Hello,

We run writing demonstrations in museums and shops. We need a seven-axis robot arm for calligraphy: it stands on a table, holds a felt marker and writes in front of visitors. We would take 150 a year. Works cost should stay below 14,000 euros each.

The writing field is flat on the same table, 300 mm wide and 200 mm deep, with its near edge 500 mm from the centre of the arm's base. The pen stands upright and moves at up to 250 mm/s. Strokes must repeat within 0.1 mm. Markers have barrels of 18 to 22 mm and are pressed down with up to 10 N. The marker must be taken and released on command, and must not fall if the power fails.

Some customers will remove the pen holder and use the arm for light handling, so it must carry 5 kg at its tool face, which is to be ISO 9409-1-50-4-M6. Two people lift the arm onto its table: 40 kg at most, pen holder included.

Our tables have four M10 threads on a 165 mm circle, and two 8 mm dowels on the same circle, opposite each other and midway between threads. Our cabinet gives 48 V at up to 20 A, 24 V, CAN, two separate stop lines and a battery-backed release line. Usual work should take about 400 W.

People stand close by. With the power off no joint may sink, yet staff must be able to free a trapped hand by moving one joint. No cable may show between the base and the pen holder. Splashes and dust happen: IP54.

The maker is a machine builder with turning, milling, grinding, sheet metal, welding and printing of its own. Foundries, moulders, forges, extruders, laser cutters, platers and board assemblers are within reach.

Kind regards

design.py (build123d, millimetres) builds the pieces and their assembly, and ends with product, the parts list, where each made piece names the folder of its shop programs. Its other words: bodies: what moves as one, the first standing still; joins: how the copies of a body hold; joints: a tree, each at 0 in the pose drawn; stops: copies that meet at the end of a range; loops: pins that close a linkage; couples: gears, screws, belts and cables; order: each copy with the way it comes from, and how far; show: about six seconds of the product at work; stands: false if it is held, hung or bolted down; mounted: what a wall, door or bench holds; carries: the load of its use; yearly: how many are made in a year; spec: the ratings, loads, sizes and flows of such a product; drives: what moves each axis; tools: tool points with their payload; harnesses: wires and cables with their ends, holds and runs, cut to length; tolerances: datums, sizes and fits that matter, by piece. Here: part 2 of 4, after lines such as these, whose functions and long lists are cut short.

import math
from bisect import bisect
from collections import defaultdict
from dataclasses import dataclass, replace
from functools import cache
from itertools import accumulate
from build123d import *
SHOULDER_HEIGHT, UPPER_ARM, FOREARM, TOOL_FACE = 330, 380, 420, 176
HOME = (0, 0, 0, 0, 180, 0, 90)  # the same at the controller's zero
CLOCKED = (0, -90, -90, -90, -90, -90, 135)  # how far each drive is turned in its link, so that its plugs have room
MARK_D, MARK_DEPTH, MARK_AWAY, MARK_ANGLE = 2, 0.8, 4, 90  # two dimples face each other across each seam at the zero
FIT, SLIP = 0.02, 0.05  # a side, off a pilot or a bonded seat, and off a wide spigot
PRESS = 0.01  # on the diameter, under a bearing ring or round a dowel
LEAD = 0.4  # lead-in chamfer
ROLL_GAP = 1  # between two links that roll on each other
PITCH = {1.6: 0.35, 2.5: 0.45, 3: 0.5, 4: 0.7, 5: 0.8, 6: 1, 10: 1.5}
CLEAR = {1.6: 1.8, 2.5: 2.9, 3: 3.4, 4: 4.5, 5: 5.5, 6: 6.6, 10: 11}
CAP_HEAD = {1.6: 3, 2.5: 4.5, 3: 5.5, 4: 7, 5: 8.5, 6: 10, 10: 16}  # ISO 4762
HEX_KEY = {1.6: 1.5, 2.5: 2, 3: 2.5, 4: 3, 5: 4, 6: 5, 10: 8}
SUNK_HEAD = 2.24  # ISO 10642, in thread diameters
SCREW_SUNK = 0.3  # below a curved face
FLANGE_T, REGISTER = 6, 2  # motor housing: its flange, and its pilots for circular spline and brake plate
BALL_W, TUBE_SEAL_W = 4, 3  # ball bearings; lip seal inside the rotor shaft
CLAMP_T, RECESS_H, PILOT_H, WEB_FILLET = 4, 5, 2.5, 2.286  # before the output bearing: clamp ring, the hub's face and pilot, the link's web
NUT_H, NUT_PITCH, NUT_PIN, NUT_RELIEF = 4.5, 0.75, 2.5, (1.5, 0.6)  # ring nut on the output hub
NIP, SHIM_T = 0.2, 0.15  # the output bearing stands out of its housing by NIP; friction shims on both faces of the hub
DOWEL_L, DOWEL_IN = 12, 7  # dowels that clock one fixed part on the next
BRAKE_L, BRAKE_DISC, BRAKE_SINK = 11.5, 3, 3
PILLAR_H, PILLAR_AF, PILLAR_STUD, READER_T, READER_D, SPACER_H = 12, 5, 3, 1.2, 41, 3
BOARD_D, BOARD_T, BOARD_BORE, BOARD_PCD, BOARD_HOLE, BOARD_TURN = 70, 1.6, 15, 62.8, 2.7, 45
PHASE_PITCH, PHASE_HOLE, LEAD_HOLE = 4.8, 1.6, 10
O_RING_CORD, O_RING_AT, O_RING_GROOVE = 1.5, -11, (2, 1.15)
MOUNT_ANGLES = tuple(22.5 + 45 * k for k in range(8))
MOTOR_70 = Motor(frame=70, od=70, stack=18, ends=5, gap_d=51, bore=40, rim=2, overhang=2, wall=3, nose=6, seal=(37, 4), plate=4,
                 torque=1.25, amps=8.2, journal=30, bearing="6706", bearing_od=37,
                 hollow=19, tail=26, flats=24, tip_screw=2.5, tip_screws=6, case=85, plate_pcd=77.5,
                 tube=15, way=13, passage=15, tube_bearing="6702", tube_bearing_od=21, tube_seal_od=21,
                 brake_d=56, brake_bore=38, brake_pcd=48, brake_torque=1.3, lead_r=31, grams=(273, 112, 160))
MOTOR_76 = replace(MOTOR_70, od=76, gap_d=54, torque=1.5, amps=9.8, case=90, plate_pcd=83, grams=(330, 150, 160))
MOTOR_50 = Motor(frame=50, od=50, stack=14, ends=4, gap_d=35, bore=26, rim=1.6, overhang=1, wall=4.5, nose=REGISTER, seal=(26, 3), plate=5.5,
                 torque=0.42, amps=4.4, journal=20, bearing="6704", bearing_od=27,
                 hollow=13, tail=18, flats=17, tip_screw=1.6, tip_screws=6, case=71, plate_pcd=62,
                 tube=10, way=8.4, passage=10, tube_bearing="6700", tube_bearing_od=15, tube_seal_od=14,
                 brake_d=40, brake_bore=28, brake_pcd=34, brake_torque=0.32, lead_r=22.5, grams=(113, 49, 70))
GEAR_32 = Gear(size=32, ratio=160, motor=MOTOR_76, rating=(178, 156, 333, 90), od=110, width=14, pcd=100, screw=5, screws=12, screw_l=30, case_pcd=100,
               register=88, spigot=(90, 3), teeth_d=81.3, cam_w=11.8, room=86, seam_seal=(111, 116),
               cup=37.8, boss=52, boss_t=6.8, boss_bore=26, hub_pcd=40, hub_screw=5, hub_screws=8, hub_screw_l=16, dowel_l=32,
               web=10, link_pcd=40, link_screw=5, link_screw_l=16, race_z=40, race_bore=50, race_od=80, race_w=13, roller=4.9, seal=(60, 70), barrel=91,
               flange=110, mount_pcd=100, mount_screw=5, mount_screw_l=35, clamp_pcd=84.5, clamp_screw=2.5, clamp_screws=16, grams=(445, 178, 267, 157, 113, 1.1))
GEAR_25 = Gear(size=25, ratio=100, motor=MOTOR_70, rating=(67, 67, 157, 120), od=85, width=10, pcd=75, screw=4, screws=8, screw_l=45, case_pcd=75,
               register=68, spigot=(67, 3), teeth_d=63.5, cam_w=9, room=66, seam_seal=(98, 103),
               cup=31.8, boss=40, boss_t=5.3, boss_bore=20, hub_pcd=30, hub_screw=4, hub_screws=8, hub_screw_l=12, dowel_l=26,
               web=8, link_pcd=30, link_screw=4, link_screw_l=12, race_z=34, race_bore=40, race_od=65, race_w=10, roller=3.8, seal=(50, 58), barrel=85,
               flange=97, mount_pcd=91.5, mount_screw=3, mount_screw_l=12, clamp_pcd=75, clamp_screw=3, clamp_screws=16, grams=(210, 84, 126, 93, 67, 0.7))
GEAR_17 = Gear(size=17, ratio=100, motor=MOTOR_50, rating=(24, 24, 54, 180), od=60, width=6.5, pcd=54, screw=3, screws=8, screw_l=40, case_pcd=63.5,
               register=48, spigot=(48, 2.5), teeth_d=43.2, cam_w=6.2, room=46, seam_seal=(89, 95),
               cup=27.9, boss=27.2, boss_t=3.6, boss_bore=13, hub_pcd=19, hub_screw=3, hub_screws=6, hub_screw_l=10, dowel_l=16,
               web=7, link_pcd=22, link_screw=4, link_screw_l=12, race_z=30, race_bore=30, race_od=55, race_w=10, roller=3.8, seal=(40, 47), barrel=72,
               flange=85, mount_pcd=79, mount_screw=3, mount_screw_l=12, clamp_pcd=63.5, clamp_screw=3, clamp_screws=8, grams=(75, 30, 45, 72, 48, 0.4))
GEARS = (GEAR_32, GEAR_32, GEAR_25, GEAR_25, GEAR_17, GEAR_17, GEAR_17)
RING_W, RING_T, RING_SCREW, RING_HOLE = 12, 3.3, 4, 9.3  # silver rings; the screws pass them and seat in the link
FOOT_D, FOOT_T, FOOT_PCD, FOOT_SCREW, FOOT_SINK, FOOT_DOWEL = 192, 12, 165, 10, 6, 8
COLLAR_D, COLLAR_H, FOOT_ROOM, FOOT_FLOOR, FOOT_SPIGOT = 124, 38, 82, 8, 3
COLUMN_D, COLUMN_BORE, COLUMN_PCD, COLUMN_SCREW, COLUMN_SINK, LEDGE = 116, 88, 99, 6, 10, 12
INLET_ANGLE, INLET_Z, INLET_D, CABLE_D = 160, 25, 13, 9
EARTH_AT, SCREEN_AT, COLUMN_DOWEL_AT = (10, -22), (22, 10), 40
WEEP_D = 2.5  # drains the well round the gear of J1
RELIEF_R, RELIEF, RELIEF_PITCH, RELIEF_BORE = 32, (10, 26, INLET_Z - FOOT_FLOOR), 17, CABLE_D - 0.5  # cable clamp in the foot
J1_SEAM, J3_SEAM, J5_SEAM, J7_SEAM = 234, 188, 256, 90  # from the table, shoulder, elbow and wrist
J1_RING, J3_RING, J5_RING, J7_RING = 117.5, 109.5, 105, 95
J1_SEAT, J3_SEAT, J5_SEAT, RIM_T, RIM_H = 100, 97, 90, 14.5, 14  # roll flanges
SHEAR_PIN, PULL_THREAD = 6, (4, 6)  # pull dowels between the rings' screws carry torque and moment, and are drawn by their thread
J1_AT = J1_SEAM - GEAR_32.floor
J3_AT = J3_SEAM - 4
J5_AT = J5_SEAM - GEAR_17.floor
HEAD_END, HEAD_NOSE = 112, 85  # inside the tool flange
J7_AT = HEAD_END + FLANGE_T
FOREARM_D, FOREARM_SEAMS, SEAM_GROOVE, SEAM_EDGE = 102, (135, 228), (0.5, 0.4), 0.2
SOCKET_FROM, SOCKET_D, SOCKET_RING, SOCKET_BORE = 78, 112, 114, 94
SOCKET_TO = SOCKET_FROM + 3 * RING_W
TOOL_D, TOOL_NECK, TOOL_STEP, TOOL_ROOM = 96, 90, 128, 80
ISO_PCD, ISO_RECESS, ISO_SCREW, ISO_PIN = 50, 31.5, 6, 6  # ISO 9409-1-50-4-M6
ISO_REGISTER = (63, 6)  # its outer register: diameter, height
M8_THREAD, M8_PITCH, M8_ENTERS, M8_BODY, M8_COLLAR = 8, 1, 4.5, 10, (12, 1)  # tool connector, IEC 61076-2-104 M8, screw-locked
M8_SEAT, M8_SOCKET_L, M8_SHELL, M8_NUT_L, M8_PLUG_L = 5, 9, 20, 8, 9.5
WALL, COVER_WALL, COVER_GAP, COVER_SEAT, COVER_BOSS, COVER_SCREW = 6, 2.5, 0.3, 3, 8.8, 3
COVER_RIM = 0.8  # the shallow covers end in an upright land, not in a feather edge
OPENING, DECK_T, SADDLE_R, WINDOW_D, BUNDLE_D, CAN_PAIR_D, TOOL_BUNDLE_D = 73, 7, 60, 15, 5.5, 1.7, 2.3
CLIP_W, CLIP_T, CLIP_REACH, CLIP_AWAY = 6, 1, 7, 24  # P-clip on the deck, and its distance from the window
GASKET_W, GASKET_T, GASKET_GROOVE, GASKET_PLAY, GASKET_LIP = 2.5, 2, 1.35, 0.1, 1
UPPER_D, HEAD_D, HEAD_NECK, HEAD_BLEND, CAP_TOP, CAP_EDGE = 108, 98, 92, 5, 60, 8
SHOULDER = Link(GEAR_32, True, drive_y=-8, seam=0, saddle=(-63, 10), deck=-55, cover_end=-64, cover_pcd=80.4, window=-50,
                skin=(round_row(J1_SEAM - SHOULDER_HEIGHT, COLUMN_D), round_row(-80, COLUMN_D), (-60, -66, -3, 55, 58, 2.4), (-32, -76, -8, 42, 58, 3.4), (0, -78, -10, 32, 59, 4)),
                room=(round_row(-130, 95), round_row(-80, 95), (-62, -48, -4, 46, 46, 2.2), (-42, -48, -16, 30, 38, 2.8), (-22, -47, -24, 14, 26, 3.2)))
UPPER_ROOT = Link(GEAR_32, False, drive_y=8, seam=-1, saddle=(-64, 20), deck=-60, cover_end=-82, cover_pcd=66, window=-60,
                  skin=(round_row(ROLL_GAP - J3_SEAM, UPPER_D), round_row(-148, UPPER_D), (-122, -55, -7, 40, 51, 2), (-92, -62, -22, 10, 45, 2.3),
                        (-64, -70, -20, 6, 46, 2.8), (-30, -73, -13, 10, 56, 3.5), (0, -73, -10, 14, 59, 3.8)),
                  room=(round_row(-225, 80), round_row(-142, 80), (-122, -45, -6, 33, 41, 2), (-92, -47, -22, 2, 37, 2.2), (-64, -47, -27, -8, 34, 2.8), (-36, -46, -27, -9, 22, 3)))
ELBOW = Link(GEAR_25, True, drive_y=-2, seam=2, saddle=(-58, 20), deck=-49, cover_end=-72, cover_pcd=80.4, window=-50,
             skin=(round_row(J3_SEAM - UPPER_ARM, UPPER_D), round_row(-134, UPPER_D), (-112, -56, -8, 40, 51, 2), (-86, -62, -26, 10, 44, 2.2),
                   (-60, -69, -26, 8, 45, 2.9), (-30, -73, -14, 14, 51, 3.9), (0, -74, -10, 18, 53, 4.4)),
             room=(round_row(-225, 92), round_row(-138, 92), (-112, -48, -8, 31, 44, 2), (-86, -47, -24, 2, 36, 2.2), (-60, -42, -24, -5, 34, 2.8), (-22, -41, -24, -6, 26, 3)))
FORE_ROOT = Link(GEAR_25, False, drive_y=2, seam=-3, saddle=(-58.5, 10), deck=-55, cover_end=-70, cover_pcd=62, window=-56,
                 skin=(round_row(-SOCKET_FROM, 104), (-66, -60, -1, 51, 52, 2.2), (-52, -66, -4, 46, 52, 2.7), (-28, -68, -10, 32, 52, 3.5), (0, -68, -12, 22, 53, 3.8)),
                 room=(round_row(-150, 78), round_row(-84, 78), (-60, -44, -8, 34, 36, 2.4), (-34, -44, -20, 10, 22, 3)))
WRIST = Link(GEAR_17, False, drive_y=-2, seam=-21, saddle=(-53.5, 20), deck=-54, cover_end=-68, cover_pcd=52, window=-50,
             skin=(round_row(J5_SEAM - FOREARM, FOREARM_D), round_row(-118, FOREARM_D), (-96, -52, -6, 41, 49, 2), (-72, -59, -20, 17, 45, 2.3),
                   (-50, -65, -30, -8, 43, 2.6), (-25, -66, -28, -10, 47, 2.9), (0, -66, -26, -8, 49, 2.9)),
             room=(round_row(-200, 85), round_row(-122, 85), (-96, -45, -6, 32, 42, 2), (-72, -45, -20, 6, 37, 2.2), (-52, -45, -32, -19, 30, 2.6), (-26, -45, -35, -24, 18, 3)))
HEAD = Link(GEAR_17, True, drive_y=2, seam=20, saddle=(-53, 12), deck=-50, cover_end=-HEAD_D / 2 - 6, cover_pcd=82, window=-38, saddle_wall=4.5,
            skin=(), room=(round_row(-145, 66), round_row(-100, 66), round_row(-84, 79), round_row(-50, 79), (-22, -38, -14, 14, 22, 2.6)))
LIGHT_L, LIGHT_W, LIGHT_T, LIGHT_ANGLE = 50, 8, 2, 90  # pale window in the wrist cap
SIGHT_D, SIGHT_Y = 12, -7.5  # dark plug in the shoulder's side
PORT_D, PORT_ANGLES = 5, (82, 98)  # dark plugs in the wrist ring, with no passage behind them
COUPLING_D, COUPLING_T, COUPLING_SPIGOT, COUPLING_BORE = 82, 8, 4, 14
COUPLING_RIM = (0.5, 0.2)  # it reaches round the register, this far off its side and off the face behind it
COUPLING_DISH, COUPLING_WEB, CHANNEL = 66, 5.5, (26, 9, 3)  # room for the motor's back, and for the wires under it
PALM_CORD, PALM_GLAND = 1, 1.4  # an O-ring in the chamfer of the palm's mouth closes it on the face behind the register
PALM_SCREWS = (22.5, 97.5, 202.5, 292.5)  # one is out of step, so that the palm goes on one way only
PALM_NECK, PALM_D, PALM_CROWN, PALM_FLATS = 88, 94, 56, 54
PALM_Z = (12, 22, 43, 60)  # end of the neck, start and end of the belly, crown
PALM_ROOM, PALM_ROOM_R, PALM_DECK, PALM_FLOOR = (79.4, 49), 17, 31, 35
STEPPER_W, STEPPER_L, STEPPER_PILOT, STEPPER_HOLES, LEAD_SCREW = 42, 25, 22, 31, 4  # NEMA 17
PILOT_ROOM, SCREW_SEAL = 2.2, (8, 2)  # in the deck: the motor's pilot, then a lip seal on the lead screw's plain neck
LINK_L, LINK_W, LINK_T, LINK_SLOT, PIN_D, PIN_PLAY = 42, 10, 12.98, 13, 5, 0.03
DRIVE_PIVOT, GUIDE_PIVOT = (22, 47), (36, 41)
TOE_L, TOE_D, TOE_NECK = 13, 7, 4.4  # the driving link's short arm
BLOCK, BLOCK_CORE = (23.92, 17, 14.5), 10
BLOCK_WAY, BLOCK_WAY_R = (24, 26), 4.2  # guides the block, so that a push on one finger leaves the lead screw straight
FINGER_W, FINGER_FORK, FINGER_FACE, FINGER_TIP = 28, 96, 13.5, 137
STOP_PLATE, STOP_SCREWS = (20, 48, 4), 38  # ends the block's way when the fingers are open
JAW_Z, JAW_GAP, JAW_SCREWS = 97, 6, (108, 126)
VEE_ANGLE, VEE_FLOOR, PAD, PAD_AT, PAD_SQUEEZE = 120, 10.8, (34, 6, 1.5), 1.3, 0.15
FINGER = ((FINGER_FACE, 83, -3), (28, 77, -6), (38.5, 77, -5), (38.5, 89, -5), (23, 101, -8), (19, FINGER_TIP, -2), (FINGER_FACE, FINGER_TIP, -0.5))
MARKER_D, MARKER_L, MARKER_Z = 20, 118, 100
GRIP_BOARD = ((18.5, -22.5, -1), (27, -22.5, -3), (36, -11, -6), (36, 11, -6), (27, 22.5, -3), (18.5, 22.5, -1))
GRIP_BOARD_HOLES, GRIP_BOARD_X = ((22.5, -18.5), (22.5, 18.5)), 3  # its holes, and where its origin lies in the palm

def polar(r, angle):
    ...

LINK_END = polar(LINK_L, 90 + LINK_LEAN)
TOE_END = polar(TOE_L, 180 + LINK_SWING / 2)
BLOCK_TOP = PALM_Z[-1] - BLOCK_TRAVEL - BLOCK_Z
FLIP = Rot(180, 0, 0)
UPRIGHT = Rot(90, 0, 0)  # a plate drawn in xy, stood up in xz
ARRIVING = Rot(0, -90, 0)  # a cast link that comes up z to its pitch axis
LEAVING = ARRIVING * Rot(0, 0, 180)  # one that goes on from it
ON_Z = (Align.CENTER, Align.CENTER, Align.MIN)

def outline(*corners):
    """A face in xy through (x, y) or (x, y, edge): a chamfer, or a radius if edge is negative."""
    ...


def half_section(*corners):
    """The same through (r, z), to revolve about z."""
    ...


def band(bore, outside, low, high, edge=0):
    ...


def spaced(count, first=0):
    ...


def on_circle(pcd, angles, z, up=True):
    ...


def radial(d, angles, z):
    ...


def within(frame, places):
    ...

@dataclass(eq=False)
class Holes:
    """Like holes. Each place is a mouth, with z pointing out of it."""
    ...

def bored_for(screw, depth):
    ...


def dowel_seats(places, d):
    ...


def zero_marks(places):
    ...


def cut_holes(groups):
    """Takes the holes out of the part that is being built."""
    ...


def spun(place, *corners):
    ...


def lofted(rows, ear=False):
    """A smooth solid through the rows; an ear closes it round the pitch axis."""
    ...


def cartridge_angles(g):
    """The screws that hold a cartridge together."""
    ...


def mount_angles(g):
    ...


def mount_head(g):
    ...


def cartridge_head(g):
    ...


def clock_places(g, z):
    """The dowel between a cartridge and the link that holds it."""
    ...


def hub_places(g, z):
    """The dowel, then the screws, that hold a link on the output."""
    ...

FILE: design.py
@cache
def make_plug(hole):
    with BuildPart() as plug:
        revolve(half_section((0, -3), (hole / 2, -3, LEAD), (hole / 2, 0), (hole / 2 + 1.5, 0), (hole / 2 + 1.5, 1.5, -1), (0, 1.5)), Axis.Z)
    return plug.part


@cache
def make_wire_clip():
    """The bundle runs along x; the screw stands beside it."""
    height = BUNDLE_D / 2 + CLIP_T
    with BuildPart() as clip:
        with BuildSketch(Plane.YZ):
            Rectangle(CLIP_REACH + CLIP_W / 2, 2 * CLIP_T, align=Align.MIN)
            with Locations((0, height)):
                Circle(height)
                Circle(BUNDLE_D / 2, mode=Mode.SUBTRACT)
        extrude(amount=CLIP_W / 2, both=True)
        cut_holes([Holes([Pos(0, CLIP_REACH, 2 * CLIP_T)], CLEAR[3], 2 * CLIP_T)])
    return clip.part


@cache
def make_tool_socket():
    collar, face = M8_COLLAR[0] / 2, M8_COLLAR[1]
    with BuildPart() as socket:
        revolve(half_section((0, -M8_SOCKET_L), (3, -M8_SOCKET_L), (3, 2 - M8_SHELL), (TOOL_BUNDLE_D / 2, 2 - M8_SHELL, 0.5), (TOOL_BUNDLE_D / 2, -M8_SHELL, 0.5),
                             (3.6, -M8_SHELL, 0.5), (3.6, -M8_SEAT), (M8_BODY / 2, -M8_SEAT, 0.3), (M8_BODY / 2, 0), (collar, 0), (collar, face, 0.2),
                             (M8_THREAD / 2, face, 0.3), (M8_THREAD / 2, face - M8_ENTERS - 0.5), (0, face - M8_ENTERS - 0.5)), Axis.Z)
    return socket.part


@cache
def make_tool_plug():
    """It hangs on the gripper's wires, and is plugged and screwed in by hand before the coupling goes over it."""
    with BuildPart() as plug:
        revolve(half_section((0, -M8_ENTERS), (M8_THREAD / 2, -M8_ENTERS, 0.5), (M8_THREAD / 2, 0), (M8_BODY / 2, 0, 0.3), (M8_BODY / 2, M8_NUT_L, 0.5),
                             (3.5, M8_NUT_L), (3.5, M8_PLUG_L, 0.3), (0, M8_PLUG_L)), Axis.Z)
    return plug.part


@cache
def make_shear_pin(length):
    with BuildPart() as pin:
        revolve(half_section((0, -length), (SHEAR_PIN / 2, -length, 0.5), (SHEAR_PIN / 2, 0, 0.3), (0, 0)), Axis.Z)
        cut_holes([Holes([Pos()], *PULL_THREAD, "tap", blind=True)])
    return pin.part


@cache
def make_cap_screw(d, length):
    with BuildPart() as screw:
        revolve(half_section((0, -length), (d / 2, -length, 0.12 * d), (d / 2, 0), (CAP_HEAD[d] / 2, 0), (CAP_HEAD[d] / 2, d, 0.08 * d), (0, d)), Axis.Z)
        with BuildSketch(Plane.XY.offset(d)):
            RegularPolygon(HEX_KEY[d] / 2, 6, major_radius=False)
        extrude(amount=-0.55 * d, mode=Mode.SUBTRACT)
    return screw.part


@cache
def make_sunk_screw(d, length):
    head = SUNK_HEAD * d / 2
    with BuildPart() as screw:
        revolve(half_section((0, -length), (d / 2, -length, 0.1 * d), (d / 2, d / 2 - head), (head, 0), (0, 0)), Axis.Z)
        with BuildSketch():
            RegularPolygon(round(1.3 * d) / 4, 6, major_radius=False)
        extrude(amount=-0.44 * d, mode=Mode.SUBTRACT)
    return screw.part


@cache
def make_dowel(d, length):
    with BuildPart() as dowel:
        Cylinder(d / 2, length, align=ON_Z)
        chamfer(dowel.edges().filter_by(GeomType.CIRCLE), 0.1 * d)
    return dowel.part


# ---------------------------------------------------------------- where a link meets a drive


def mount_holes(n, drive):
    """Threads and a dowel's seat in the ledge that the flange of cartridge n lies on."""
    g, at = GEARS[n - 1], drive * Rot(0, 0, CLOCKED[n - 1])
    depth = g.mount_screw_l - mount_head(g) - FLANGE_T + 1.5
    proud = g.screw_l - cartridge_head(g) - FLANGE_T  # size 32's own screws use the flange's whole thread, and their tips stand in the ledge
    tips = Holes(within(at, on_circle(g.case_pcd, cartridge_angles(g), -FLANGE_T)), CLEAR[g.screw], proud + 1, blind=True)
    return [Holes(within(at, on_circle(g.mount_pcd, mount_angles(g), -FLANGE_T)), g.mount_screw, depth, "tap", blind=True),
            dowel_seats(within(at, clock_places(g, -FLANGE_T)), g.mount_screw), *[tips] * g.stepped]


def output_holes(g, drive=Pos()):
    dowel, *screws = within(drive, hub_places(g, g.top))
    return [Holes(screws, CLEAR[g.link_screw], g.web, counterbore=bored_for(g.link_screw, g.link_screw)), Holes([dowel], g.link_screw + 0.02, g.web, "ream"),
            Holes([drive * Pos(0, 0, g.top)], g.motor.passage, g.web - PILOT_H - 0.3)]


def hub_seat(g):
    """Corners of the recess in a link's web that takes the hub's pilot."""
    return [(0, g.floor + PILOT_H + 0.3), (g.boss_bore / 2, g.floor + PILOT_H + 0.3), (g.boss_bore / 2, g.floor, 0.3)]


# ---------------------------------------------------------------- round links


RELIEF_PLACE = Rot(0, 0, INLET_ANGLE) * Pos(RELIEF_R, 0, INLET_Z)


def relief_places(z):
    return [Pos(0, side * RELIEF_PITCH / 2, z) for side in (1, -1)]


@cache
def make_cable_clamp():
    """Two of these close on each other and squeeze the base cable's jacket."""
    with BuildPart() as half:
        Box(*RELIEF, align=ON_Z)
        fillet(half.edges().filter_by(Axis.Z), 3)
        cut_holes([Holes(radial(RELIEF[0], [0, 180], 0), RELIEF_BORE, RELIEF[0], countersink=RELIEF_BORE + 1.5), Holes(relief_places(RELIEF[2]), CLEAR[4], RELIEF[2])])
    return half.part


def foot_holes():
    return [Holes(on_circle(FOOT_PCD, spaced(4), FOOT_T), CLEAR[FOOT_SCREW], FOOT_T, counterbore=bored_for(FOOT_SCREW, FOOT_SINK)),
            Holes(on_circle(COLUMN_PCD, spaced(6, 10), 0, up=False), CLEAR[COLUMN_SCREW], COLLAR_H, counterbore=bored_for(COLUMN_SCREW, COLUMN_SINK)),
            Holes(on_circle(FOOT_PCD, spaced(2, 45), 0, up=False), FOOT_DOWEL, 6, "ream", blind=True), dowel_seats(on_circle(COLUMN_PCD, [COLUMN_DOWEL_AT], COLLAR_H), 5),
            Holes([Pos(*EARTH_AT, FOOT_FLOOR), Pos(*SCREEN_AT, FOOT_FLOOR), *within(RELIEF_PLACE, relief_places(-RELIEF[2]))], 4, FOOT_FLOOR, "tap"),
            Holes(radial(COLLAR_D, [INLET_ANGLE], INLET_Z), INLET_D, (COLLAR_D - FOOT_ROOM) / 2 + 1)]


@cache
def make_foot():
    spigot, top = COLUMN_BORE / 2 - FIT, COLLAR_H + FOOT_SPIGOT
    with BuildPart() as foot:
        revolve(half_section((0, 0), (FOOT_D / 2, 0, 0.5), (FOOT_D / 2, FOOT_T, -3), (COLLAR_D / 2, FOOT_T, -5), (COLLAR_D / 2, COLLAR_H, -3), (spigot, COLLAR_H),
                             (spigot, top, 0.5), (FOOT_ROOM / 2, top, 0.5), (FOOT_ROOM / 2, FOOT_FLOOR), (0, FOOT_FLOOR)), Axis.Z)
        cut_holes(foot_holes())
    return foot.part


def column_holes():
    return [*mount_holes(1, Pos(0, 0, J1_AT)), Holes(on_circle(COLUMN_PCD, spaced(6, 10), COLLAR_H, up=False), COLUMN_SCREW, 14, "tap", blind=True),
            Holes(on_circle(COLUMN_PCD, [COLUMN_DOWEL_AT], COLLAR_H, up=False), 5.02, DOWEL_IN, "ream", blind=True),
            Holes(radial(COLUMN_D, [MARK_ANGLE], J1_AT - FLANGE_T + 1), WEEP_D, (COLUMN_D - GEAR_32.flange) / 2, blind=True),
            zero_marks(radial(COLUMN_D, [MARK_ANGLE], J1_SEAM - MARK_AWAY))]


def ring_seat(ring):
    return ring / 2 - RING_T - SLIP


@cache
def make_column():
    top, seat, room, pilot = J1_SEAM - ROLL_GAP, J1_AT - FLANGE_T, GEAR_32.flange / 2 + 0.5, MOTOR_76.case / 2
    waist, land = J1_AT + MOTOR_76.plate_back - 6, COLUMN_BORE / 2 - 0.5
    with BuildPart() as column:
        revolve(half_section((COLUMN_BORE / 2, COLLAR_H, 0.5), (ring_seat(J1_RING), COLLAR_H, 0.5), (ring_seat(J1_RING), COLLAR_H + RING_W),
                             (COLUMN_D / 2, COLLAR_H + RING_W, LEAD), (COLUMN_D / 2, top, LEAD), (room, top, LEAD), (room, seat), (pilot, seat, 1),
                             (pilot, waist), (land, waist - 2), (land, waist - 4), (COLUMN_BORE / 2, waist - 5)), Axis.Z)
        cut_holes(column_holes())
    return column.part


def ring_holes(od, screws, pins=0):
    return [Holes(radial(od, spaced(count, first), RING_W / 2), d, RING_T + 0.5) for count, first, d in ((screws, 22.5, RING_HOLE), (pins, 0, SHEAR_PIN + 0.5)) if count]


@cache
def make_ring(od, screws, pins=0):
    with BuildPart() as ring:
        revolve(half_section((od / 2 - RING_T, 0, LEAD), (od / 2, 0, -0.8), (od / 2, RING_W, -0.8), (od / 2 - RING_T, RING_W, LEAD)), Axis.Z)
        cut_holes(ring_holes(od, screws, pins))
    return ring.part


def wrist_ring_holes():
    return [Holes(radial(J7_RING, PORT_ANGLES, RING_W / 2), PORT_D, RING_T + 0.5)]


@cache
def make_wrist_ring():
    plain = make_ring(J7_RING, 0)
    with BuildPart() as ring:
        add(plain)
        cut_holes(wrist_ring_holes())
    return ring.part


def roll_flange_holes(g, mouth, seam):
    dished, level = seam > g.out, seam + RING_W / 2
    depth = RIM_T - 4 if dished else (mouth.seat - g.barrel) / 2
    return [*output_holes(g), Holes(radial(mouth.seat, MOUNT_ANGLES, level), RING_SCREW, depth, "tap", blind=dished),
            Holes(radial(mouth.seat, spaced(mouth.pins), level), SHEAR_PIN, depth, "ream", blind=dished)]


@cache
def make_roll_flange(g, mouth):
    """A dish on the output hub; the next link's mouth goes over its rim."""
    rim, high = mouth.seat / 2 - FIT, g.floor + RIM_H
    with BuildPart() as flange:
        revolve(half_section(*hub_seat(g), (rim, g.floor, LEAD), (rim, high, 0.8), (rim - RIM_T, high, 1), (rim - RIM_T, g.top, -2), (0, g.top)), Axis.Z)
        cut_holes(roll_flange_holes(g, mouth, g.floor))
    return flange.part


@cache
def make_upper_arm_flange():
    """A hat over the gear of J3, which stands out of the upper arm root."""
    g, low, rim = GEAR_25, J3_SEAM - J3_AT, J3_SEAT / 2 - FIT
    with BuildPart() as flange:
        revolve(half_section(*hub_seat(g), (g.barrel / 2 + 1, g.floor, -2), (g.barrel / 2 + 1, low, LEAD), (rim, low, LEAD), (rim, g.top, 0.8), (0, g.top)), Axis.Z)
        cut_holes(roll_flange_holes(g, ELBOW_MOUTH, low))
    return flange.part


def socket_places(d):
    """Two staggered rows of screws, one in each ring of the forearm's collar."""
    return radial(d, spaced(4, 22.5), SOCKET_FROM + RING_W / 2) + radial(d, spaced(4, 67.5), SOCKET_TO - RING_W / 2)


def collar_holes():
    return Holes(socket_places(2 * ring_seat(SOCKET_RING)), CLEAR[RING_SCREW], ring_seat(SOCKET_RING) - SOCKET_BORE / 2 + 0.5, countersink=SUNK_HEAD * RING_SCREW)


def forearm_tube_holes():
    return [collar_holes(), *mount_holes(5, Pos(0, 0, J5_AT)), zero_marks(radial(FOREARM_D, [MARK_ANGLE], J5_SEAM - MARK_AWAY))]


@cache
def make_forearm_tube():
    """One piece from the collar on the forearm root to the ledge of J5."""
    seat, r, (wide, deep) = ring_seat(SOCKET_RING), FOREARM_D / 2, SEAM_GROOVE
    top, ledge, room, pilot = J5_SEAM - ROLL_GAP, J5_AT - FLANGE_T, GEAR_17.flange / 2 + 0.5, MOTOR_50.case / 2
    with BuildPart() as tube:
        revolve(half_section((SOCKET_BORE / 2, SOCKET_FROM, 0.5), (seat, SOCKET_FROM, LEAD), (seat, SOCKET_FROM + RING_W), (SOCKET_D / 2, SOCKET_FROM + RING_W, 0.3),
                             (SOCKET_D / 2, SOCKET_TO - RING_W, 0.3), (seat, SOCKET_TO - RING_W), (seat, SOCKET_TO, LEAD), (r, SOCKET_TO, -1), (r, top, LEAD),
                             (room, top, LEAD), (room, ledge), (pilot, ledge, 1), (pilot, ledge - LEDGE, 0.8), (SOCKET_BORE / 2, ledge - LEDGE, -3)), Axis.Z)
        for z in FOREARM_SEAMS:
            revolve(band(FOREARM_D - 2 * deep, FOREARM_D + 1, z - wide / 2, z + wide / 2), Axis.Z, mode=Mode.SUBTRACT)
            chamfer(tube.edges().filter_by(GeomType.CIRCLE).filter_by_position(Axis.Z, z - wide, z + wide).sort_by(SortBy.RADIUS)[-2:], SEAM_EDGE)
        cut_holes(forearm_tube_holes())
    return tube.part


def tool_flange_holes():
    face = TOOL_FACE - J7_AT
    return [*output_holes(GEAR_17)[:2], Holes([Pos(0, 0, GEAR_17.floor) * FLIP], M8_COLLAR[0] + 0.4, GEAR_17.web),
            Holes(on_circle(ISO_PCD, spaced(4, 45), face), ISO_SCREW, face - GEAR_17.floor, "tap"),
            Holes(on_circle(ISO_PCD, [180], face), ISO_PIN, 7, "ream", blind=True), zero_marks(radial(TOOL_D, [MARK_ANGLE], J7_SEAM + MARK_AWAY - J7_AT))]


@cache
def make_tool_flange():
    g, face, step, low = GEAR_17, TOOL_FACE - J7_AT, TOOL_STEP - J7_AT, J7_SEAM + ROLL_GAP - J7_AT
    with BuildPart() as flange:
        revolve(half_section(*hub_seat(g), (TOOL_ROOM / 2, g.floor, -2), (TOOL_ROOM / 2, 8), (g.flange / 2 + 1, 4),
                             (g.flange / 2 + 1, low, LEAD), (TOOL_D / 2, low, -1.5), (TOOL_D / 2, step, -10), (TOOL_NECK / 2, step + 8, -10),
                             (TOOL_NECK / 2, face - ISO_REGISTER[1], -1), (ISO_REGISTER[0] / 2, face - ISO_REGISTER[1]),
                             (ISO_REGISTER[0] / 2, face, 0.5), (ISO_RECESS / 2, face, 0.5), (ISO_RECESS / 2, g.top), (0, g.top)), Axis.Z)
        cut_holes(tool_flange_holes())
    return flange.part


# ---------------------------------------------------------------- cast links and their covers


def drive_place(link):
    """The pitch drive in a cast link's frame."""
    return Pos(0, link.drive_y, 0) * Rot(0, 0, 0 if link.holds else 180) * Rot(-90, 0, 0)


def saddle(link, grown=0):
    """The room that the other link swings through, as corners (x, z)."""
    vertex, slope = link.saddle
    x = vertex - grown / math.cos(math.radians(slope))
    far = x - 80 * math.tan(math.radians(slope))
    return (far, 80), (x, 0, grown - SADDLE_R), (far, -80), (90, -80), (90, 80)


def swing_room(link, grown=0):
    return Solid.extrude(Pos(0, link.seam - grown, 0) * half_section(*saddle(link, grown)), (0, 120, 0))


def over_deck(link, inset=0):
    return Solid.make_box(200, 60, 200, Plane((link.cover_end + inset, link.deck - 60, -100)))


def ear_bore(link):
    """Corners of the machined room round the pitch drive, in the drive's frame."""
    g, m = link.gear, link.gear.motor
    if link.holds:
        mouth, deck = link.seam - link.drive_y, link.deck - link.drive_y
        step = deck + DECK_T if m.case > OPENING else m.plate_back
        return [(0, mouth), (g.flange / 2 + 0.5, mouth), (g.flange / 2 + 0.5, -FLANGE_T), (m.case / 2, -FLANGE_T, 0.8), (m.case / 2, step), (OPENING / 2, step), (OPENING / 2, deck), (0, deck)]
    mouth, room = link.drive_y - link.seam, g.barrel / 2 + 1
    heads = mount_head(g) + g.screw + 1
    wall = [(room, heads), (g.od / 2 + 1, heads), (g.od / 2 + 1, mouth)] if g.stepped else [(room, mouth)]
    return [*hub_seat(g), (room, g.floor, -WEB_FILLET), *wall, (0, mouth)]


@cache
def neck_room(link):
    """The cored hollow, kept a wall away from the saddle and from the drive's ledge or cup."""
    g = link.gear
    if link.holds:
        r, low = g.mount_pcd / 2 + g.mount_screw + 2, -FLANGE_T - 3 * g.mount_screw - 2.5
        guard = [(0, low), (r, low), (r, 90), (0, 90)]
    else:
        r = max(g.od, g.barrel) / 2 + WALL
        guard = [(0, -60), (r, -60), (r, g.cup - WALL), (g.barrel / 2 + 5, g.cup + 4), (g.barrel / 2 + 5, 90), (0, 90)]
    return lofted(link.room).cut(swing_room(link, link.saddle_wall)).cut(spun(drive_place(link), *guard)).solids().sort_by(SortBy.VOLUME)[-1]


@cache
def skin(link):
    if link.skin:
        return lofted(link.skin, ear=True)
    with BuildPart() as tee:  # the wrist head: two barrels, blended
        with BuildSketch(Plane.XZ):
            Circle(HEAD_D / 2)
        extrude(amount=CAP_TOP, both=True)
        with BuildSketch(Plane.YZ):
            Circle(HEAD_NECK / 2)
        extrude(amount=-HEAD_END)
        fillet(tee.edges().filter_by(GeomType.BSPLINE), HEAD_BLEND)
    return tee.part


def cover_places(link):
    return [Pos(x, link.deck, z) * UPRIGHT for x, z in (polar(link.cover_pcd / 2, a) for a in spaced(3))]


def window_place(link):
    return Pos(link.window, link.deck, 0) * UPRIGHT


def clip_place(link):
    return window_place(link) * Pos(CLIP_AWAY, 0, 0)


def ear_holes(link):
    g, drive, deep = link.gear, drive_place(link), link is HEAD
    mark = zero_marks([Pos(0, link.seam - MARK_AWAY, HEAD_D / 2 if deep else link.skin[-1][4])])
    if link.holds:
        return [Holes([window_place(link)], WINDOW_D, DECK_T + (9 if deep else 3)), Holes(cover_places(link), COVER_SCREW, DECK_T, "tap", blind=deep),
                *mount_holes({SHOULDER: 2, ELBOW: 4, HEAD: 6}[link], drive), mark]
    return [Holes([window_place(link)], WINDOW_D, g.web + 6), Holes([*cover_places(link), clip_place(link) * Pos(0, CLIP_REACH, 0)], COVER_SCREW, g.web, "tap"),
            *output_holes(g, drive), mark]


def hollow_out(link):
    """The features that all cast links share."""
    add(swing_room(link), mode=Mode.SUBTRACT)
    add(over_deck(link), mode=Mode.SUBTRACT)
    add(neck_room(link), mode=Mode.SUBTRACT)
    add(spun(drive_place(link), *ear_bore(link)), mode=Mode.SUBTRACT)


def ring_step(end, ring):
    """The seat of a silver ring; z points from the link's end into it."""
    return spun(end, (ring_seat(ring), -1), (ring, -1), (ring, RING_W), (ring_seat(ring), RING_W))


@dataclass(frozen=True)
class Mouth:
    """The end of a cast link that goes over a roll flange."""

    x: float
    outside: float
    seat: float
    depth: float
    ring: float
    pins: int
    pin_l: float
    mark: float

    place = property(lambda mouth: Pos(mouth.x, 0, 0) * ARRIVING.inverse())

    def holes(self):
        """For the screws, for the pins, and the zero mark. Link and flange are reamed in one indexing jig, and stay a pair."""
        d, wall = 2 * ring_seat(self.ring), ring_seat(self.ring) - self.seat / 2 + 0.5
        return [Holes(within(self.place, radial(d, MOUNT_ANGLES, RING_W / 2)), CLEAR[RING_SCREW], wall, countersink=SUNK_HEAD * RING_SCREW),
                Holes(within(self.place, radial(d, spaced(self.pins), RING_W / 2)), SHEAR_PIN - PRESS, wall, "ream"),
                zero_marks(within(self.place, radial(self.outside, [self.mark], RING_W + MARK_AWAY)))]

    def cut(self):
        add(ring_step(self.place, self.ring), mode=Mode.SUBTRACT)
        add(spun(self.place, (0, -1), (self.seat / 2 + 1.5, -1), (self.seat / 2, 0.5), (self.seat / 2, self.depth), (0, self.depth)), mode=Mode.SUBTRACT)


SHOULDER_MOUTH = Mouth(J1_SEAM - SHOULDER_HEIGHT, COLUMN_D, J1_SEAT, RIM_H, J1_RING, pins=8, pin_l=16, mark=MARK_ANGLE)
ELBOW_MOUTH = Mouth(J3_SEAM - UPPER_ARM, UPPER_D, J3_SEAT, J3_AT + GEAR_25.top - J3_SEAM, J3_RING, pins=2, pin_l=10, mark=MARK_ANGLE)
WRIST_MOUTH = Mouth(J5_SEAM - FOREARM, FOREARM_D, J5_SEAT, RIM_H, J5_RING, pins=4, pin_l=16, mark=MARK_ANGLE - HOME[4])
SIGHT_PLACE = Pos(0, SIGHT_Y, -SHOULDER.skin[-1][4]) * FLIP


def shoulder_holes():
    return [*ear_holes(SHOULDER), *SHOULDER_MOUTH.holes(), Holes([SIGHT_PLACE * Pos(0, 0, 0.2)], SIGHT_D, 4.5)]


@cache
def make_shoulder():
    with BuildPart() as link:
        add(skin(SHOULDER))
        hollow_out(SHOULDER)
        SHOULDER_MOUTH.cut()
        cut_holes(shoulder_holes())
    return link.part


def upper_arm_root_holes():
    return [*ear_holes(UPPER_ROOT), *mount_holes(3, LEAVING.inverse() * Pos(0, 0, J3_AT)),
            zero_marks(within(LEAVING.inverse(), radial(UPPER_D, [MARK_ANGLE], J3_SEAM - MARK_AWAY)))]


J3_BORE_END = MOTOR_70.plate_back - 4


@cache
def make_upper_arm_root():
    room, pilot = GEAR_25.flange / 2 + 0.5, MOTOR_70.case / 2
    with BuildPart() as link:
        add(skin(UPPER_ROOT))
        hollow_out(UPPER_ROOT)
        add(spun(LEAVING.inverse() * Pos(0, 0, J3_AT), (0, 10), (room, 10), (room, -FLANGE_T), (pilot, -FLANGE_T, 0.8), (pilot, J3_BORE_END), (0, J3_BORE_END)), mode=Mode.SUBTRACT)
        cut_holes(upper_arm_root_holes())
    return link.part


def elbow_holes():
    return [*ear_holes(ELBOW), *ELBOW_MOUTH.holes()]


@cache
def make_elbow():
    with BuildPart() as link:
        add(skin(ELBOW))
        hollow_out(ELBOW)
        ELBOW_MOUTH.cut()
        cut_holes(elbow_holes())
    return link.part


SPIGOT_END = SOCKET_TO - 1.5


def forearm_root_holes():
    return [*ear_holes(FORE_ROOT), Holes(within(LEAVING.inverse(), socket_places(SOCKET_BORE)), RING_SCREW, 9, "tap")]


@cache
def make_forearm_root():
    with BuildPart() as link:
        add(skin(FORE_ROOT))
        add(spun(LEAVING.inverse(), (0, SOCKET_FROM - 5), (SOCKET_BORE / 2 - SLIP, SOCKET_FROM - 5), (SOCKET_BORE / 2 - SLIP, SPIGOT_END, 0.5), (0, SPIGOT_END)))
        hollow_out(FORE_ROOT)
        cut_holes(forearm_root_holes())
    return link.part


def wrist_link_holes():
    return [*ear_holes(WRIST), *WRIST_MOUTH.holes()]


@cache
def make_wrist_link():
    with BuildPart() as link:
        add(skin(WRIST))
        hollow_out(WRIST)
        WRIST_MOUTH.cut()
        cut_holes(wrist_link_holes())
    return link.part


HEAD_STEPS = [(ring_seat(J7_RING), J7_SEAM - RING_W), (ring_seat(J7_RING), J7_SEAM), (HEAD_NOSE / 2, J7_SEAM), (HEAD_NOSE / 2, HEAD_END + 1)]
HEAD_BORE = [(MOTOR_50.case / 2 + 1.5, HEAD_END + 1), (MOTOR_50.case / 2, HEAD_END - 0.5), (MOTOR_50.case / 2, J7_SEAM - 2)]


def wrist_head_holes():
    return [*ear_holes(HEAD), *mount_holes(7, LEAVING.inverse() * Pos(0, 0, J7_AT)),
            zero_marks(within(LEAVING.inverse(), radial(HEAD_NECK, [MARK_ANGLE + HOME[6]], J7_SEAM - RING_W - MARK_AWAY)))]

@cache
def make_wrist_head():
    tee = skin(HEAD)
    with BuildPart() as link:
        add(tee)
        hollow_out(HEAD)
        add(spun(LEAVING.inverse(), *HEAD_STEPS, (HEAD_D, HEAD_END + 1), (HEAD_D, J7_SEAM - RING_W)), mode=Mode.SUBTRACT)
        add(spun(LEAVING.inverse(), (0, HEAD_END + 1), *HEAD_BORE, (0, J7_SEAM - 2)), mode=Mode.SUBTRACT)
        cut_holes(wrist_head_holes())
    return link.part


def cover_holes(link):
    tall = 30
    return [Holes([place * Pos(0, 0, tall) for place in cover_places(link)], CLEAR[COVER_SCREW], tall, counterbore=(CAP_HEAD[COVER_SCREW] + 0.7, tall - COVER_SEAT))]


def gasket_plan(link, grown):
    """A pear round the screws' bosses and the wires' window; the wrist cap's is round."""
    big, small = (link.cover_pcd + COVER_BOSS) / 2 + GASKET_PLAY + grown, WINDOW_D / 2 + 2.4 + grown
    if link is HEAD:
        return Face(Wire.make_circle(big))
    flank = math.asin((big - small) / -link.window)
    apex = big / math.sin(flank)
    half = (apex + big) * math.tan(flank)
    return outline((-apex, 0, -small), (big, -half, -big), (big, half, -big))


def on_deck(link, grown, height):
    return Solid.extrude(Pos(0, link.deck + 1, 0) * UPRIGHT * gasket_plan(link, grown), (0, -height - 1, 0))


def gasket_groove(link):
    return on_deck(link, GASKET_W + GASKET_PLAY, GASKET_GROOVE).cut(on_deck(link, -GASKET_PLAY, GASKET_GROOVE))


@cache
def make_gasket(link):
    with BuildPart() as gasket:
        with BuildSketch():
            add(gasket_plan(link, GASKET_W))
            add(gasket_plan(link, 0), mode=Mode.SUBTRACT)
        extrude(amount=GASKET_T)
    return gasket.part


@cache
def make_cover(link):
    with BuildPart() as room:
        add(lofted(tuple((x, y0 + COVER_WALL, widest, y1, half - COVER_WALL, n) for x, y0, widest, y1, half, n in link.skin), ear=True))
        add(on_deck(link, -GASKET_PLAY - GASKET_LIP, 30), mode=Mode.INTERSECT)
        with Locations(*cover_places(link)):
            Cylinder(COVER_BOSS / 2, 60, mode=Mode.SUBTRACT)
    with BuildPart() as cover:
        add(skin(link))
        add(over_deck(link, COVER_GAP), mode=Mode.INTERSECT)
        if not link.holds:
            split(bisect_by=Plane.XZ.offset(COVER_RIM - link.deck))
            extrude(cover.faces().sort_by(Axis.Y)[-1], amount=COVER_RIM, dir=(0, 1, 0))
        add(room.part, mode=Mode.SUBTRACT)
        add(gasket_groove(link), mode=Mode.SUBTRACT)
        cut_holes(cover_holes(link))
    return cover.part


LIGHT_PLACE = UPRIGHT * Rot(0, 0, LIGHT_ANGLE) * Pos(0, 0, CAP_TOP - LIGHT_T + 0.5)


@cache
def make_wrist_cap():
    low, r = -HEAD.deck, HEAD_D / 2
    with BuildPart() as room:
        add(spun(UPRIGHT, (0, low - 1), (r - COVER_WALL, low - 1), (r - COVER_WALL, CAP_TOP - COVER_WALL, COVER_WALL - CAP_EDGE), (0, CAP_TOP - COVER_WALL)))
        add(on_deck(HEAD, -GASKET_PLAY - GASKET_LIP, 30), mode=Mode.INTERSECT)
        with Locations(*cover_places(HEAD)):
            Cylinder(COVER_BOSS / 2 + 1.5, 60, mode=Mode.SUBTRACT)
    with BuildPart() as cap:
        add(spun(UPRIGHT, (0, low), (r, low), (r, CAP_TOP, -CAP_EDGE), (0, CAP_TOP)))
        add(room.part, mode=Mode.SUBTRACT)
        add(gasket_groove(HEAD), mode=Mode.SUBTRACT)
        with BuildSketch(Plane(LIGHT_PLACE)):
            SlotOverall(LIGHT_L + 0.3, LIGHT_W + 0.3)
        extrude(amount=LIGHT_T, mode=Mode.SUBTRACT)
        with BuildSketch(Plane(LIGHT_PLACE)):
            SlotOverall(LIGHT_L - 3, LIGHT_W - 3)
        extrude(amount=-COVER_WALL, mode=Mode.SUBTRACT)
        cut_holes(cover_holes(HEAD))
    return cap.part


@cache
def make_light_window():
    with BuildPart() as window:
        with BuildSketch():
            SlotOverall(LIGHT_L, LIGHT_W)
        extrude(amount=LIGHT_T)
    return window.part


# ---------------------------------------------------------------- gripper


def coupling_holes():
    return [Holes(on_circle(ISO_PCD, spaced(4, 45), COUPLING_WEB), CLEAR[ISO_SCREW], COUPLING_WEB, countersink=SUNK_HEAD * ISO_SCREW),
            Holes(on_circle(ISO_PCD, [180], COUPLING_WEB), ISO_PIN - PRESS, COUPLING_WEB, "ream"),
            Holes(radial(COUPLING_D, PALM_SCREWS, COUPLING_T / 2), 3, 6.5, "tap", blind=True)]


@cache
def make_coupling():
    length, width, depth = CHANNEL
    side, low = ISO_REGISTER[0] / 2 + COUPLING_RIM[0], COUPLING_RIM[1] - ISO_REGISTER[1]
    with BuildPart() as coupling:
        revolve(half_section((COUPLING_BORE / 2, -COUPLING_SPIGOT, 0.5), (ISO_RECESS / 2 - FIT, -COUPLING_SPIGOT, 0.5), (ISO_RECESS / 2 - FIT, 0),
                             (side, 0), (side, low), (COUPLING_D / 2 - SLIP, low, 0.2), (COUPLING_D / 2 - SLIP, COUPLING_T, 0.5), (COUPLING_DISH / 2, COUPLING_T, 0.5),
                             (COUPLING_DISH / 2, COUPLING_WEB), (COUPLING_BORE / 2, COUPLING_WEB, 0.5)), Axis.Z)
        with BuildSketch(Plane.XY.offset(COUPLING_WEB)):  # the wires' way under the motor
            with Locations((length / 2, 0)):
                SlotCenterToCenter(length, width)
        extrude(amount=-depth, mode=Mode.SUBTRACT)
        cut_holes(coupling_holes())
    return coupling.part


def pivot_places(y):
    return [Pos(side * x, y, z) * UPRIGHT for side in (1, -1) for x, z in (DRIVE_PIVOT, GUIDE_PIVOT)]


def stepper_places(z):
    return on_circle(STEPPER_HOLES * math.sqrt(2), spaced(4, 45), z)


def stop_places(z):
    return on_circle(STOP_SCREWS, spaced(2, 90), z)


BOARD_POSTS = [Pos(GRIP_BOARD_X + x, y, PALM_DECK) * FLIP for x, y in GRIP_BOARD_HOLES]


def palm_holes():
    crown, wall = PALM_Z[-1], (PALM_NECK - COUPLING_D) / 2
    return [Holes(radial(PALM_NECK, PALM_SCREWS, COUPLING_T / 2), CLEAR[3], wall + 0.5, countersink=SUNK_HEAD * 3 + 2 * SCREW_SUNK),
            Holes(stepper_places(crown), CLEAR[3], crown - PALM_DECK, counterbore=bored_for(3, crown - PALM_FLOOR)),
            Holes([Pos(0, 0, PALM_DECK) * FLIP], SCREW_SEAL[0], PALM_FLOOR - PALM_DECK, "ream", counterbore=(STEPPER_PILOT + 0.5, PILOT_ROOM)),
            Holes(BOARD_POSTS, 2.5, 6.5, "tap", blind=True),
            Holes(stop_places(crown), 3, 7.5, "tap", blind=True), Holes(pivot_places(-PALM_FLATS / 2), PIN_D - PRESS, PALM_FLATS, "ream")]


@cache
def palm_blank():
    neck, belly, shoulder, crown = PALM_Z
    with BuildPart() as blank:
        revolve(half_section((0, COUPLING_T), (COUPLING_D / 2, COUPLING_T), (COUPLING_D / 2, -ISO_REGISTER[1], PALM_GLAND), (PALM_NECK / 2, -ISO_REGISTER[1], 0.2), (PALM_NECK / 2, neck, -10),
                             (PALM_D / 2, belly, -15), (PALM_D / 2, shoulder, -10), (PALM_CROWN / 2, crown, -8), (0, crown)), Axis.Z)
    return blank.part


@cache
def make_palm():
    blank = palm_blank()
    with BuildPart() as palm:
        add(blank)
        with BuildSketch(Plane.XY.offset(PALM_Z[0])):
            with GridLocations(0, PALM_FLATS + 30, 1, 2):
                Rectangle(PALM_D, 30)
        extrude(amount=PALM_Z[-1], mode=Mode.SUBTRACT)
        with BuildSketch(Plane.XY.offset(PALM_FLOOR)):
            Rectangle(PALM_D + 2, LINK_SLOT)
            RectangleRounded(*BLOCK_WAY, BLOCK_WAY_R)
        extrude(amount=PALM_Z[-1], mode=Mode.SUBTRACT)
        with BuildSketch():
            RectangleRounded(*PALM_ROOM, PALM_ROOM_R)
        extrude(amount=PALM_DECK, mode=Mode.SUBTRACT)
        cut_holes(palm_holes())
    return palm.part


@cache
def make_palm_o_ring():
    with BuildPart() as ring:
        Torus((COUPLING_D + PALM_CORD) / 2 - SLIP, PALM_CORD / 2)
    return ring.part


def link_holes():
    return [Holes([Pos(0, 0, LINK_T / 2), Pos(*LINK_END, LINK_T / 2)], PIN_D + PIN_PLAY, LINK_T, "ream")]


@cache
def make_guide_link():
    with BuildPart() as link:
        with BuildSketch():
            SlotCenterPoint(Vector(LINK_END) / 2, LINK_END, LINK_W)
        extrude(amount=LINK_T / 2, both=True)
        cut_holes(link_holes())
    return link.part


@cache
def make_driving_link():
    with BuildPart() as link:
        with BuildSketch() as plan:
            SlotCenterPoint(Vector(LINK_END) / 2, LINK_END, LINK_W)
            SlotCenterPoint(Vector(TOE_END) / 2, TOE_END, TOE_NECK)
            with Locations(TOE_END):
                Circle(TOE_D / 2)
            fillet(plan.vertices().sort_by_distance(Vector(TOE_END) * 0.55)[:4], 2.5)
        extrude(amount=LINK_T / 2, both=True)
        cut_holes(link_holes())
    return link.part


def jaw_places(x):
    return [Pos(x, 0, z) * Rot(0, -90, 0) for z in JAW_SCREWS]


def finger_holes():
    return [Holes([Pos(x + LINK_END[0], z + LINK_END[1], FINGER_W / 2) for x, z in (DRIVE_PIVOT, GUIDE_PIVOT)], PIN_D - PRESS, FINGER_W, "ream"),
            Holes(within(UPRIGHT.inverse(), jaw_places(FINGER_FACE)), 3, 9.5, "tap")]


@cache
def make_finger():
    with BuildPart() as finger:
        extrude(outline(*FINGER), amount=FINGER_W / 2, both=True)
        Box(PALM_D, FINGER_FORK, LINK_SLOT, align=(Align.MIN, Align.MIN, Align.CENTER), mode=Mode.SUBTRACT)
        cut_holes(finger_holes())
    return finger.part


def drive_block_holes():
    return [Holes([Pos(0, 0, BLOCK_TOP)], LEAD_SCREW, BLOCK[2], "tap")]


BLOCK_SLOT = TOE_D + 0.08


@cache
def make_drive_block():
    with BuildPart() as block:
        with Locations((0, 0, BLOCK_TOP - BLOCK[2])):
            Box(*BLOCK, align=ON_Z)
        with GridLocations(BLOCK_CORE + BLOCK[0], 0, 2, 1):
            Box(BLOCK[0], BLOCK[1], BLOCK_SLOT, mode=Mode.SUBTRACT)
        fillet(block.edges().filter_by(Axis.Y).filter_by_position(Axis.X, -BLOCK_CORE / 2, BLOCK_CORE / 2), 2.5)
        cut_holes(drive_block_holes())
    return block.part


def stop_plate_holes():
    return [Holes(stop_places(STOP_PLATE[2]), CLEAR[3], STOP_PLATE[2], countersink=SUNK_HEAD * 3), Holes([Pos(0, 0, STOP_PLATE[2])], CLEAR[LEAD_SCREW], STOP_PLATE[2])]


@cache
def make_stop_plate():
    """The gripper finds its zero by running the block against this plate, at half current."""
    with BuildPart() as plate:
        with BuildSketch():
            RectangleRounded(*STOP_PLATE[:2], 5)
        extrude(amount=STOP_PLATE[2])
        cut_holes(stop_plate_holes())
    return plate.part


def pad_places():
    """On the two flanks of a jaw's vee, with z toward the marker."""
    flank = MARKER_D / 2 + PAD[2] - PAD_SQUEEZE
    return [Rot(0, 0, side * (90 - VEE_ANGLE / 2)) * Pos(flank, side * PAD_AT, FINGER_TIP - 1 - PAD[0] / 2) * Rot(0, -90, 0) for side in (1, -1)]


@cache
def make_jaw():
    """A vee for the marker, with a floor that takes the writing force."""
    half = math.radians(VEE_ANGLE / 2)
    apex = (MARKER_D / 2 + PAD[2] - PAD_SQUEEZE) / math.sin(half)
    with BuildPart() as jaw:
        with BuildSketch(Plane.XY.offset(JAW_Z)):
            with Locations((JAW_GAP / 2, 0)):
                RectangleRounded(FINGER_FACE - JAW_GAP / 2, FINGER_W, 0.5, align=(Align.MIN, Align.CENTER))
        extrude(amount=FINGER_TIP - JAW_Z)
        with BuildSketch(Plane.XY.offset(MARKER_Z)):
            Polygon((0, -apex * math.tan(half)), (apex, 0), (0, apex * math.tan(half)), align=None)
            Rectangle(2 * VEE_FLOOR, FINGER_W - 3, mode=Mode.INTERSECT)
        extrude(amount=FINGER_TIP - MARKER_Z, mode=Mode.SUBTRACT)
        cut_holes([Holes(jaw_places(VEE_FLOOR), CLEAR[3], FINGER_FACE, countersink=SUNK_HEAD * 3)])
    return jaw.part


@cache
def make_jaw_pad():
    with BuildPart() as pad:
        with BuildSketch():
            RectangleRounded(*PAD[:2], 1)
        extrude(amount=PAD[2])
    return pad.part


@cache
def make_marker():
    r = MARKER_D / 2
    with BuildPart() as marker:
        revolve(half_section((0, 0), (r, 0, 1), (r, MARKER_L - 30), (r - 1, MARKER_L - 30), (r - 1, MARKER_L - 22, -4), (4.5, MARKER_L - 10), (4, MARKER_L - 5),
                             (2, MARKER_L - 5), (0.6, MARKER_L), (0, MARKER_L)), Axis.Z)
    return marker.part


@cache
def make_gripper_board():
    with BuildPart() as board:
        extrude(outline(*GRIP_BOARD), amount=BOARD_T, dir=(0, 0, 1))
        cut_holes([Holes([Pos(x, y, BOARD_T) for x, y in GRIP_BOARD_HOLES], BOARD_HOLE, BOARD_T)])
    return board.part


@cache
def make_gripper_motor():
    with BuildPart() as motor:
        with BuildSketch() as plan:
            Rectangle(STEPPER_W, STEPPER_W)
            chamfer(plan.vertices(), 4)
        extrude(amount=-STEPPER_L)
        Cylinder(STEPPER_PILOT / 2, 2, align=ON_Z)
        cut_holes([Holes(stepper_places(0), 3, 5), Holes([Pos(0, 0, 2)], LEAD_SCREW + 0.1, STEPPER_L)])
    return motor.part


SCREW_OUT = PALM_Z[-1] - PALM_DECK


@cache
def make_lead_screw():
    with BuildPart() as screw:
        revolve(half_section((0, 2.1 - STEPPER_L), (LEAD_SCREW / 2, 2.1 - STEPPER_L), (LEAD_SCREW / 2, SCREW_OUT, 0.5), (0, SCREW_OUT)), Axis.Z)
    return screw.part


# ---------------------------------------------------------------- piece list

RED, BLACK, SILVER = "#962430 paint", "#202124 paint", "aluminium"
BAR, STRONG_BAR, CASTING, STEEL, ALLOY = "aluminium 6061-T6", "aluminium 7075-T6", "aluminium A356", "steel C45", "alloy steel 42CrMo4"
PIECES = {}


def made(material, finish, *names, **more):
    for name in names:
        PIECES[name] = {"folder": name.lower().replace(" ", "_"), "material": material, "finish": finish, **more}


def bought(name, sold_as, material, finish, grams, **more):
    PIECES[name] = {"bought": sold_as, "material": material, "finish": finish, "grams": grams, **more}


def thread(d, start, end, male=False, pitch=None):
    return {"male": male, "d": d, "pitch": pitch or PITCH[d], "from": list(start), "to": list(end)}


made(CASTING, RED, "Shoulder", "Upper arm root", "Elbow", "Forearm root", "Wrist link", "Wrist head")  # the foundry treats them to T6, which has no step of its own
made("PA12", RED, "Shoulder cover", "Upper arm cover", "Elbow cover", "Forearm cover", "Wrist cover", "Wrist cap")
made(STEEL, RED, "Foot")
made(BAR, RED, "Column", "Forearm tube")
made(BAR, SILVER, "Foot ring", "Shoulder ring", "Upper arm ring", "Collar ring", "Forearm ring", "Wrist ring")
made(STEEL, "blackened steel", "Shoulder flange")
made(STRONG_BAR, SILVER, "Upper arm flange", "Forearm flange")
made(BAR, BLACK, "Tool flange", "Coupling", "Palm", "Finger", "Stop plate")  # the links' slots in palm and finger stay bare and are greased; the tool flange's register and recess and the coupling's spigot stay bare too
made("phosphor bronze", "bronze", "Drive block")
made("PA12", "#2c2d30 plastic", "Jaw", "Cable clamp")
made("foam", "black rubber", "Drive gasket", "Upper arm gasket", "Forearm gasket", "Wrist gasket", "Cap gasket")  # closed-cell EPDM, sticky on one side
made("rubber", "black rubber", "Jaw pad")  # NBR, 70 Shore A
made("silicone", "grey plastic", "Thermal pad")  # very soft, insulating gap filler sheet, 5 W/m K, sticky on one side
made(BAR, SILVER, "Heat sink", "Driving link", "Guide link")
made("acetal (POM)", "white plastic", "Wire guide")
made("acrylic", "white plastic", "Light window")
made("FR4", "green", "Drive board", "Gripper board")

for g in (GEAR_32, GEAR_25, GEAR_17):
    made(BAR, SILVER, f"Motor housing {g.size}")
    made(*((STEEL, "blackened steel") if g is GEAR_32 else (STRONG_BAR, SILVER)), f"Gear housing {g.size}")  # light where J2 lifts it
    made(ALLOY, "blackened steel", f"Clamp ring {g.size}")  # tempered as sold, so that it springs over the nip
    made(ALLOY, "steel", f"Output hub {g.size}", threads=[thread(g.race_bore, (0, 0, g.hub_front), (0, 0, g.out), male=True, pitch=NUT_PITCH)])
    made(ALLOY, "blackened steel", f"Ring nut {g.size}", threads=[thread(g.race_bore, (0, 0, g.out), (0, 0, g.out + NUT_H), pitch=NUT_PITCH)])
    made("stainless steel 420", "stainless steel", f"Cable tube {g.size}")
    made("foam", "black rubber", f"Seam seal {g.size}")  # closed-cell EPDM, sticky on one side, with a slippery polyethylene skin on the other
    reducer = f"strain wave reducer, {'high-torque ' * (g is GEAR_32)}hollow cup component set {g.size}, {g.ratio} to 1, {g.rating[0]} N m"
    bearing = f"crossed roller bearing {g.race_bore} x {g.race_od} x {g.race_w}, split outer ring"
    for k, part in enumerate(("Circular spline", "Flexspline", "Wave generator", "Output bearing outer ring", "Output bearing inner ring")):
        bought(f"{part} {g.size}", reducer if k < 3 else bearing, "alloy steel" if k < 3 else "bearing steel", "bright steel", g.grams[k])
    bought(f"Friction shim {g.size}", f"diamond-coated friction shim {SHIM_T} for cup size {g.size}", "spring steel", "nickel", g.grams[-1])
    bought(f"Output seal {g.size}", f"slim rotary lip seal {g.seal[0]} x {g.seal[1]} x {CLAMP_T}, NBR", "rubber NBR", "black rubber", 4)

for m in (MOTOR_76, MOTOR_70, MOTOR_50):
    made(STEEL, "blackened steel", f"Brake plate {m.od}")
    motor = f"frameless torque motor {m.od} x {m.stack}, bore {m.bore}, {m.torque} N m, 48 V, {m.amps} A, with thermistor"
    bought(f"Stator {m.od}", motor, "laminated silicon steel, potted copper", "copper", m.grams[0])
    bought(f"Rotor {m.od}", motor, "steel ring with neodymium magnets", "nickel", m.grams[1])
    bought(f"O ring {m.od}", f"O-ring {m.case - 3} x {O_RING_CORD}, NBR 70", "rubber NBR", "black rubber", 0.5)

for m in (MOTOR_70, MOTOR_50):
    made(ALLOY, "steel", f"Rotor shaft {m.frame}")
    bearing = f"ball bearing {m.bearing}-2RS, {m.journal} x {m.bearing_od} x {BALL_W}"
    tube_bearing = f"ball bearing {m.tube_bearing}-2RS, {m.tube} x {m.tube_bearing_od} x {BALL_W}"
    brake = f"thin spring-applied brake {m.brake_torque} N m, 24 V, 4 W holding, bore {m.tail}, {m.brake_d} x {BRAKE_L}"
    encoder = f"dual absolute inductive ring encoder {m.brake_bore}, 20 bit, SPI, 3.3 V"
    for ring in ("outer", "inner"):
        bought(f"Shaft bearing {ring} ring {m.frame}", bearing, "bearing steel", "bright steel", round(m.journal / 7))
        bought(f"Tube bearing {ring} ring {m.frame}", tube_bearing, "bearing steel", "bright steel", m.tube / 10)
    bought(f"Brake body {m.frame}", brake, "mild steel S235", "zinc steel", m.grams[2])
    bought(f"Brake disc {m.frame}", brake, "steel with friction linings", "dark grey", round(m.grams[2] / 10))
    bought(f"Motor encoder ring {m.frame}", encoder, "aluminium", "gold", 8)
    bought(f"Output encoder ring {m.frame}", encoder, "aluminium", "gold", 2)
    bought(f"Encoder reader {m.frame}", encoder, "FR4", "blue", 5)
    bought(f"Input seal {m.frame}", f"slim rotary lip seal {m.journal} x {m.seal[0]} x {m.seal[1]}, NBR", "rubber NBR", "black rubber", 2)
    bought(f"Tube seal {m.frame}", f"slim rotary lip seal {m.tube} x {m.tube_seal_od} x {TUBE_SEAL_W}, NBR", "rubber NBR", "black rubber", 0.5)
    bought(f"End shim {m.frame}", f"laminated peel shim {m.bearing_od - 3} x {m.bearing_od - 0.6} x 1", "stainless steel", "stainless steel", 0.8)  # peeled to 0.02 to 0.05 of end play
    bought(f"Tube grommet {m.frame}", f"rubber edge sleeve for a {m.passage} mm bore", "rubber NBR", "black rubber", 0.3)
    bought(f"Lead sleeve {m.frame}", f"rubber edge sleeve for a {LEAD_HOLE} mm hole, {m.plate - REGISTER:g} long", "rubber NBR", "black rubber", 0.1)

bought("Pillar", f"male-female hexagon standoff M2.5 x {PILLAR_H} + {PILLAR_STUD}, {PILLAR_AF} across flats, brass", "brass", "brass", 2,
       threads=[thread(2.5, (0, 0, 0), (0, 0, -PILLAR_STUD), male=True), thread(2.5, (0, 0, PILLAR_H), (0, 0, PILLAR_H - 6))])
bought("Spacer", "round spacer M2.5 x 3, bore 2.7, outside 5, nylon", "PA6", "white plastic", 0.05)
bought("Inlet bush", f"rubber strain relief bush, hole {INLET_D}, cable {CABLE_D}", "rubber NBR", "black rubber", 2)
bought("Deck bush", f"slit rubber strain relief bush, hole {WINDOW_D}, cable {BUNDLE_D}", "rubber NBR", "black rubber", 1.2)
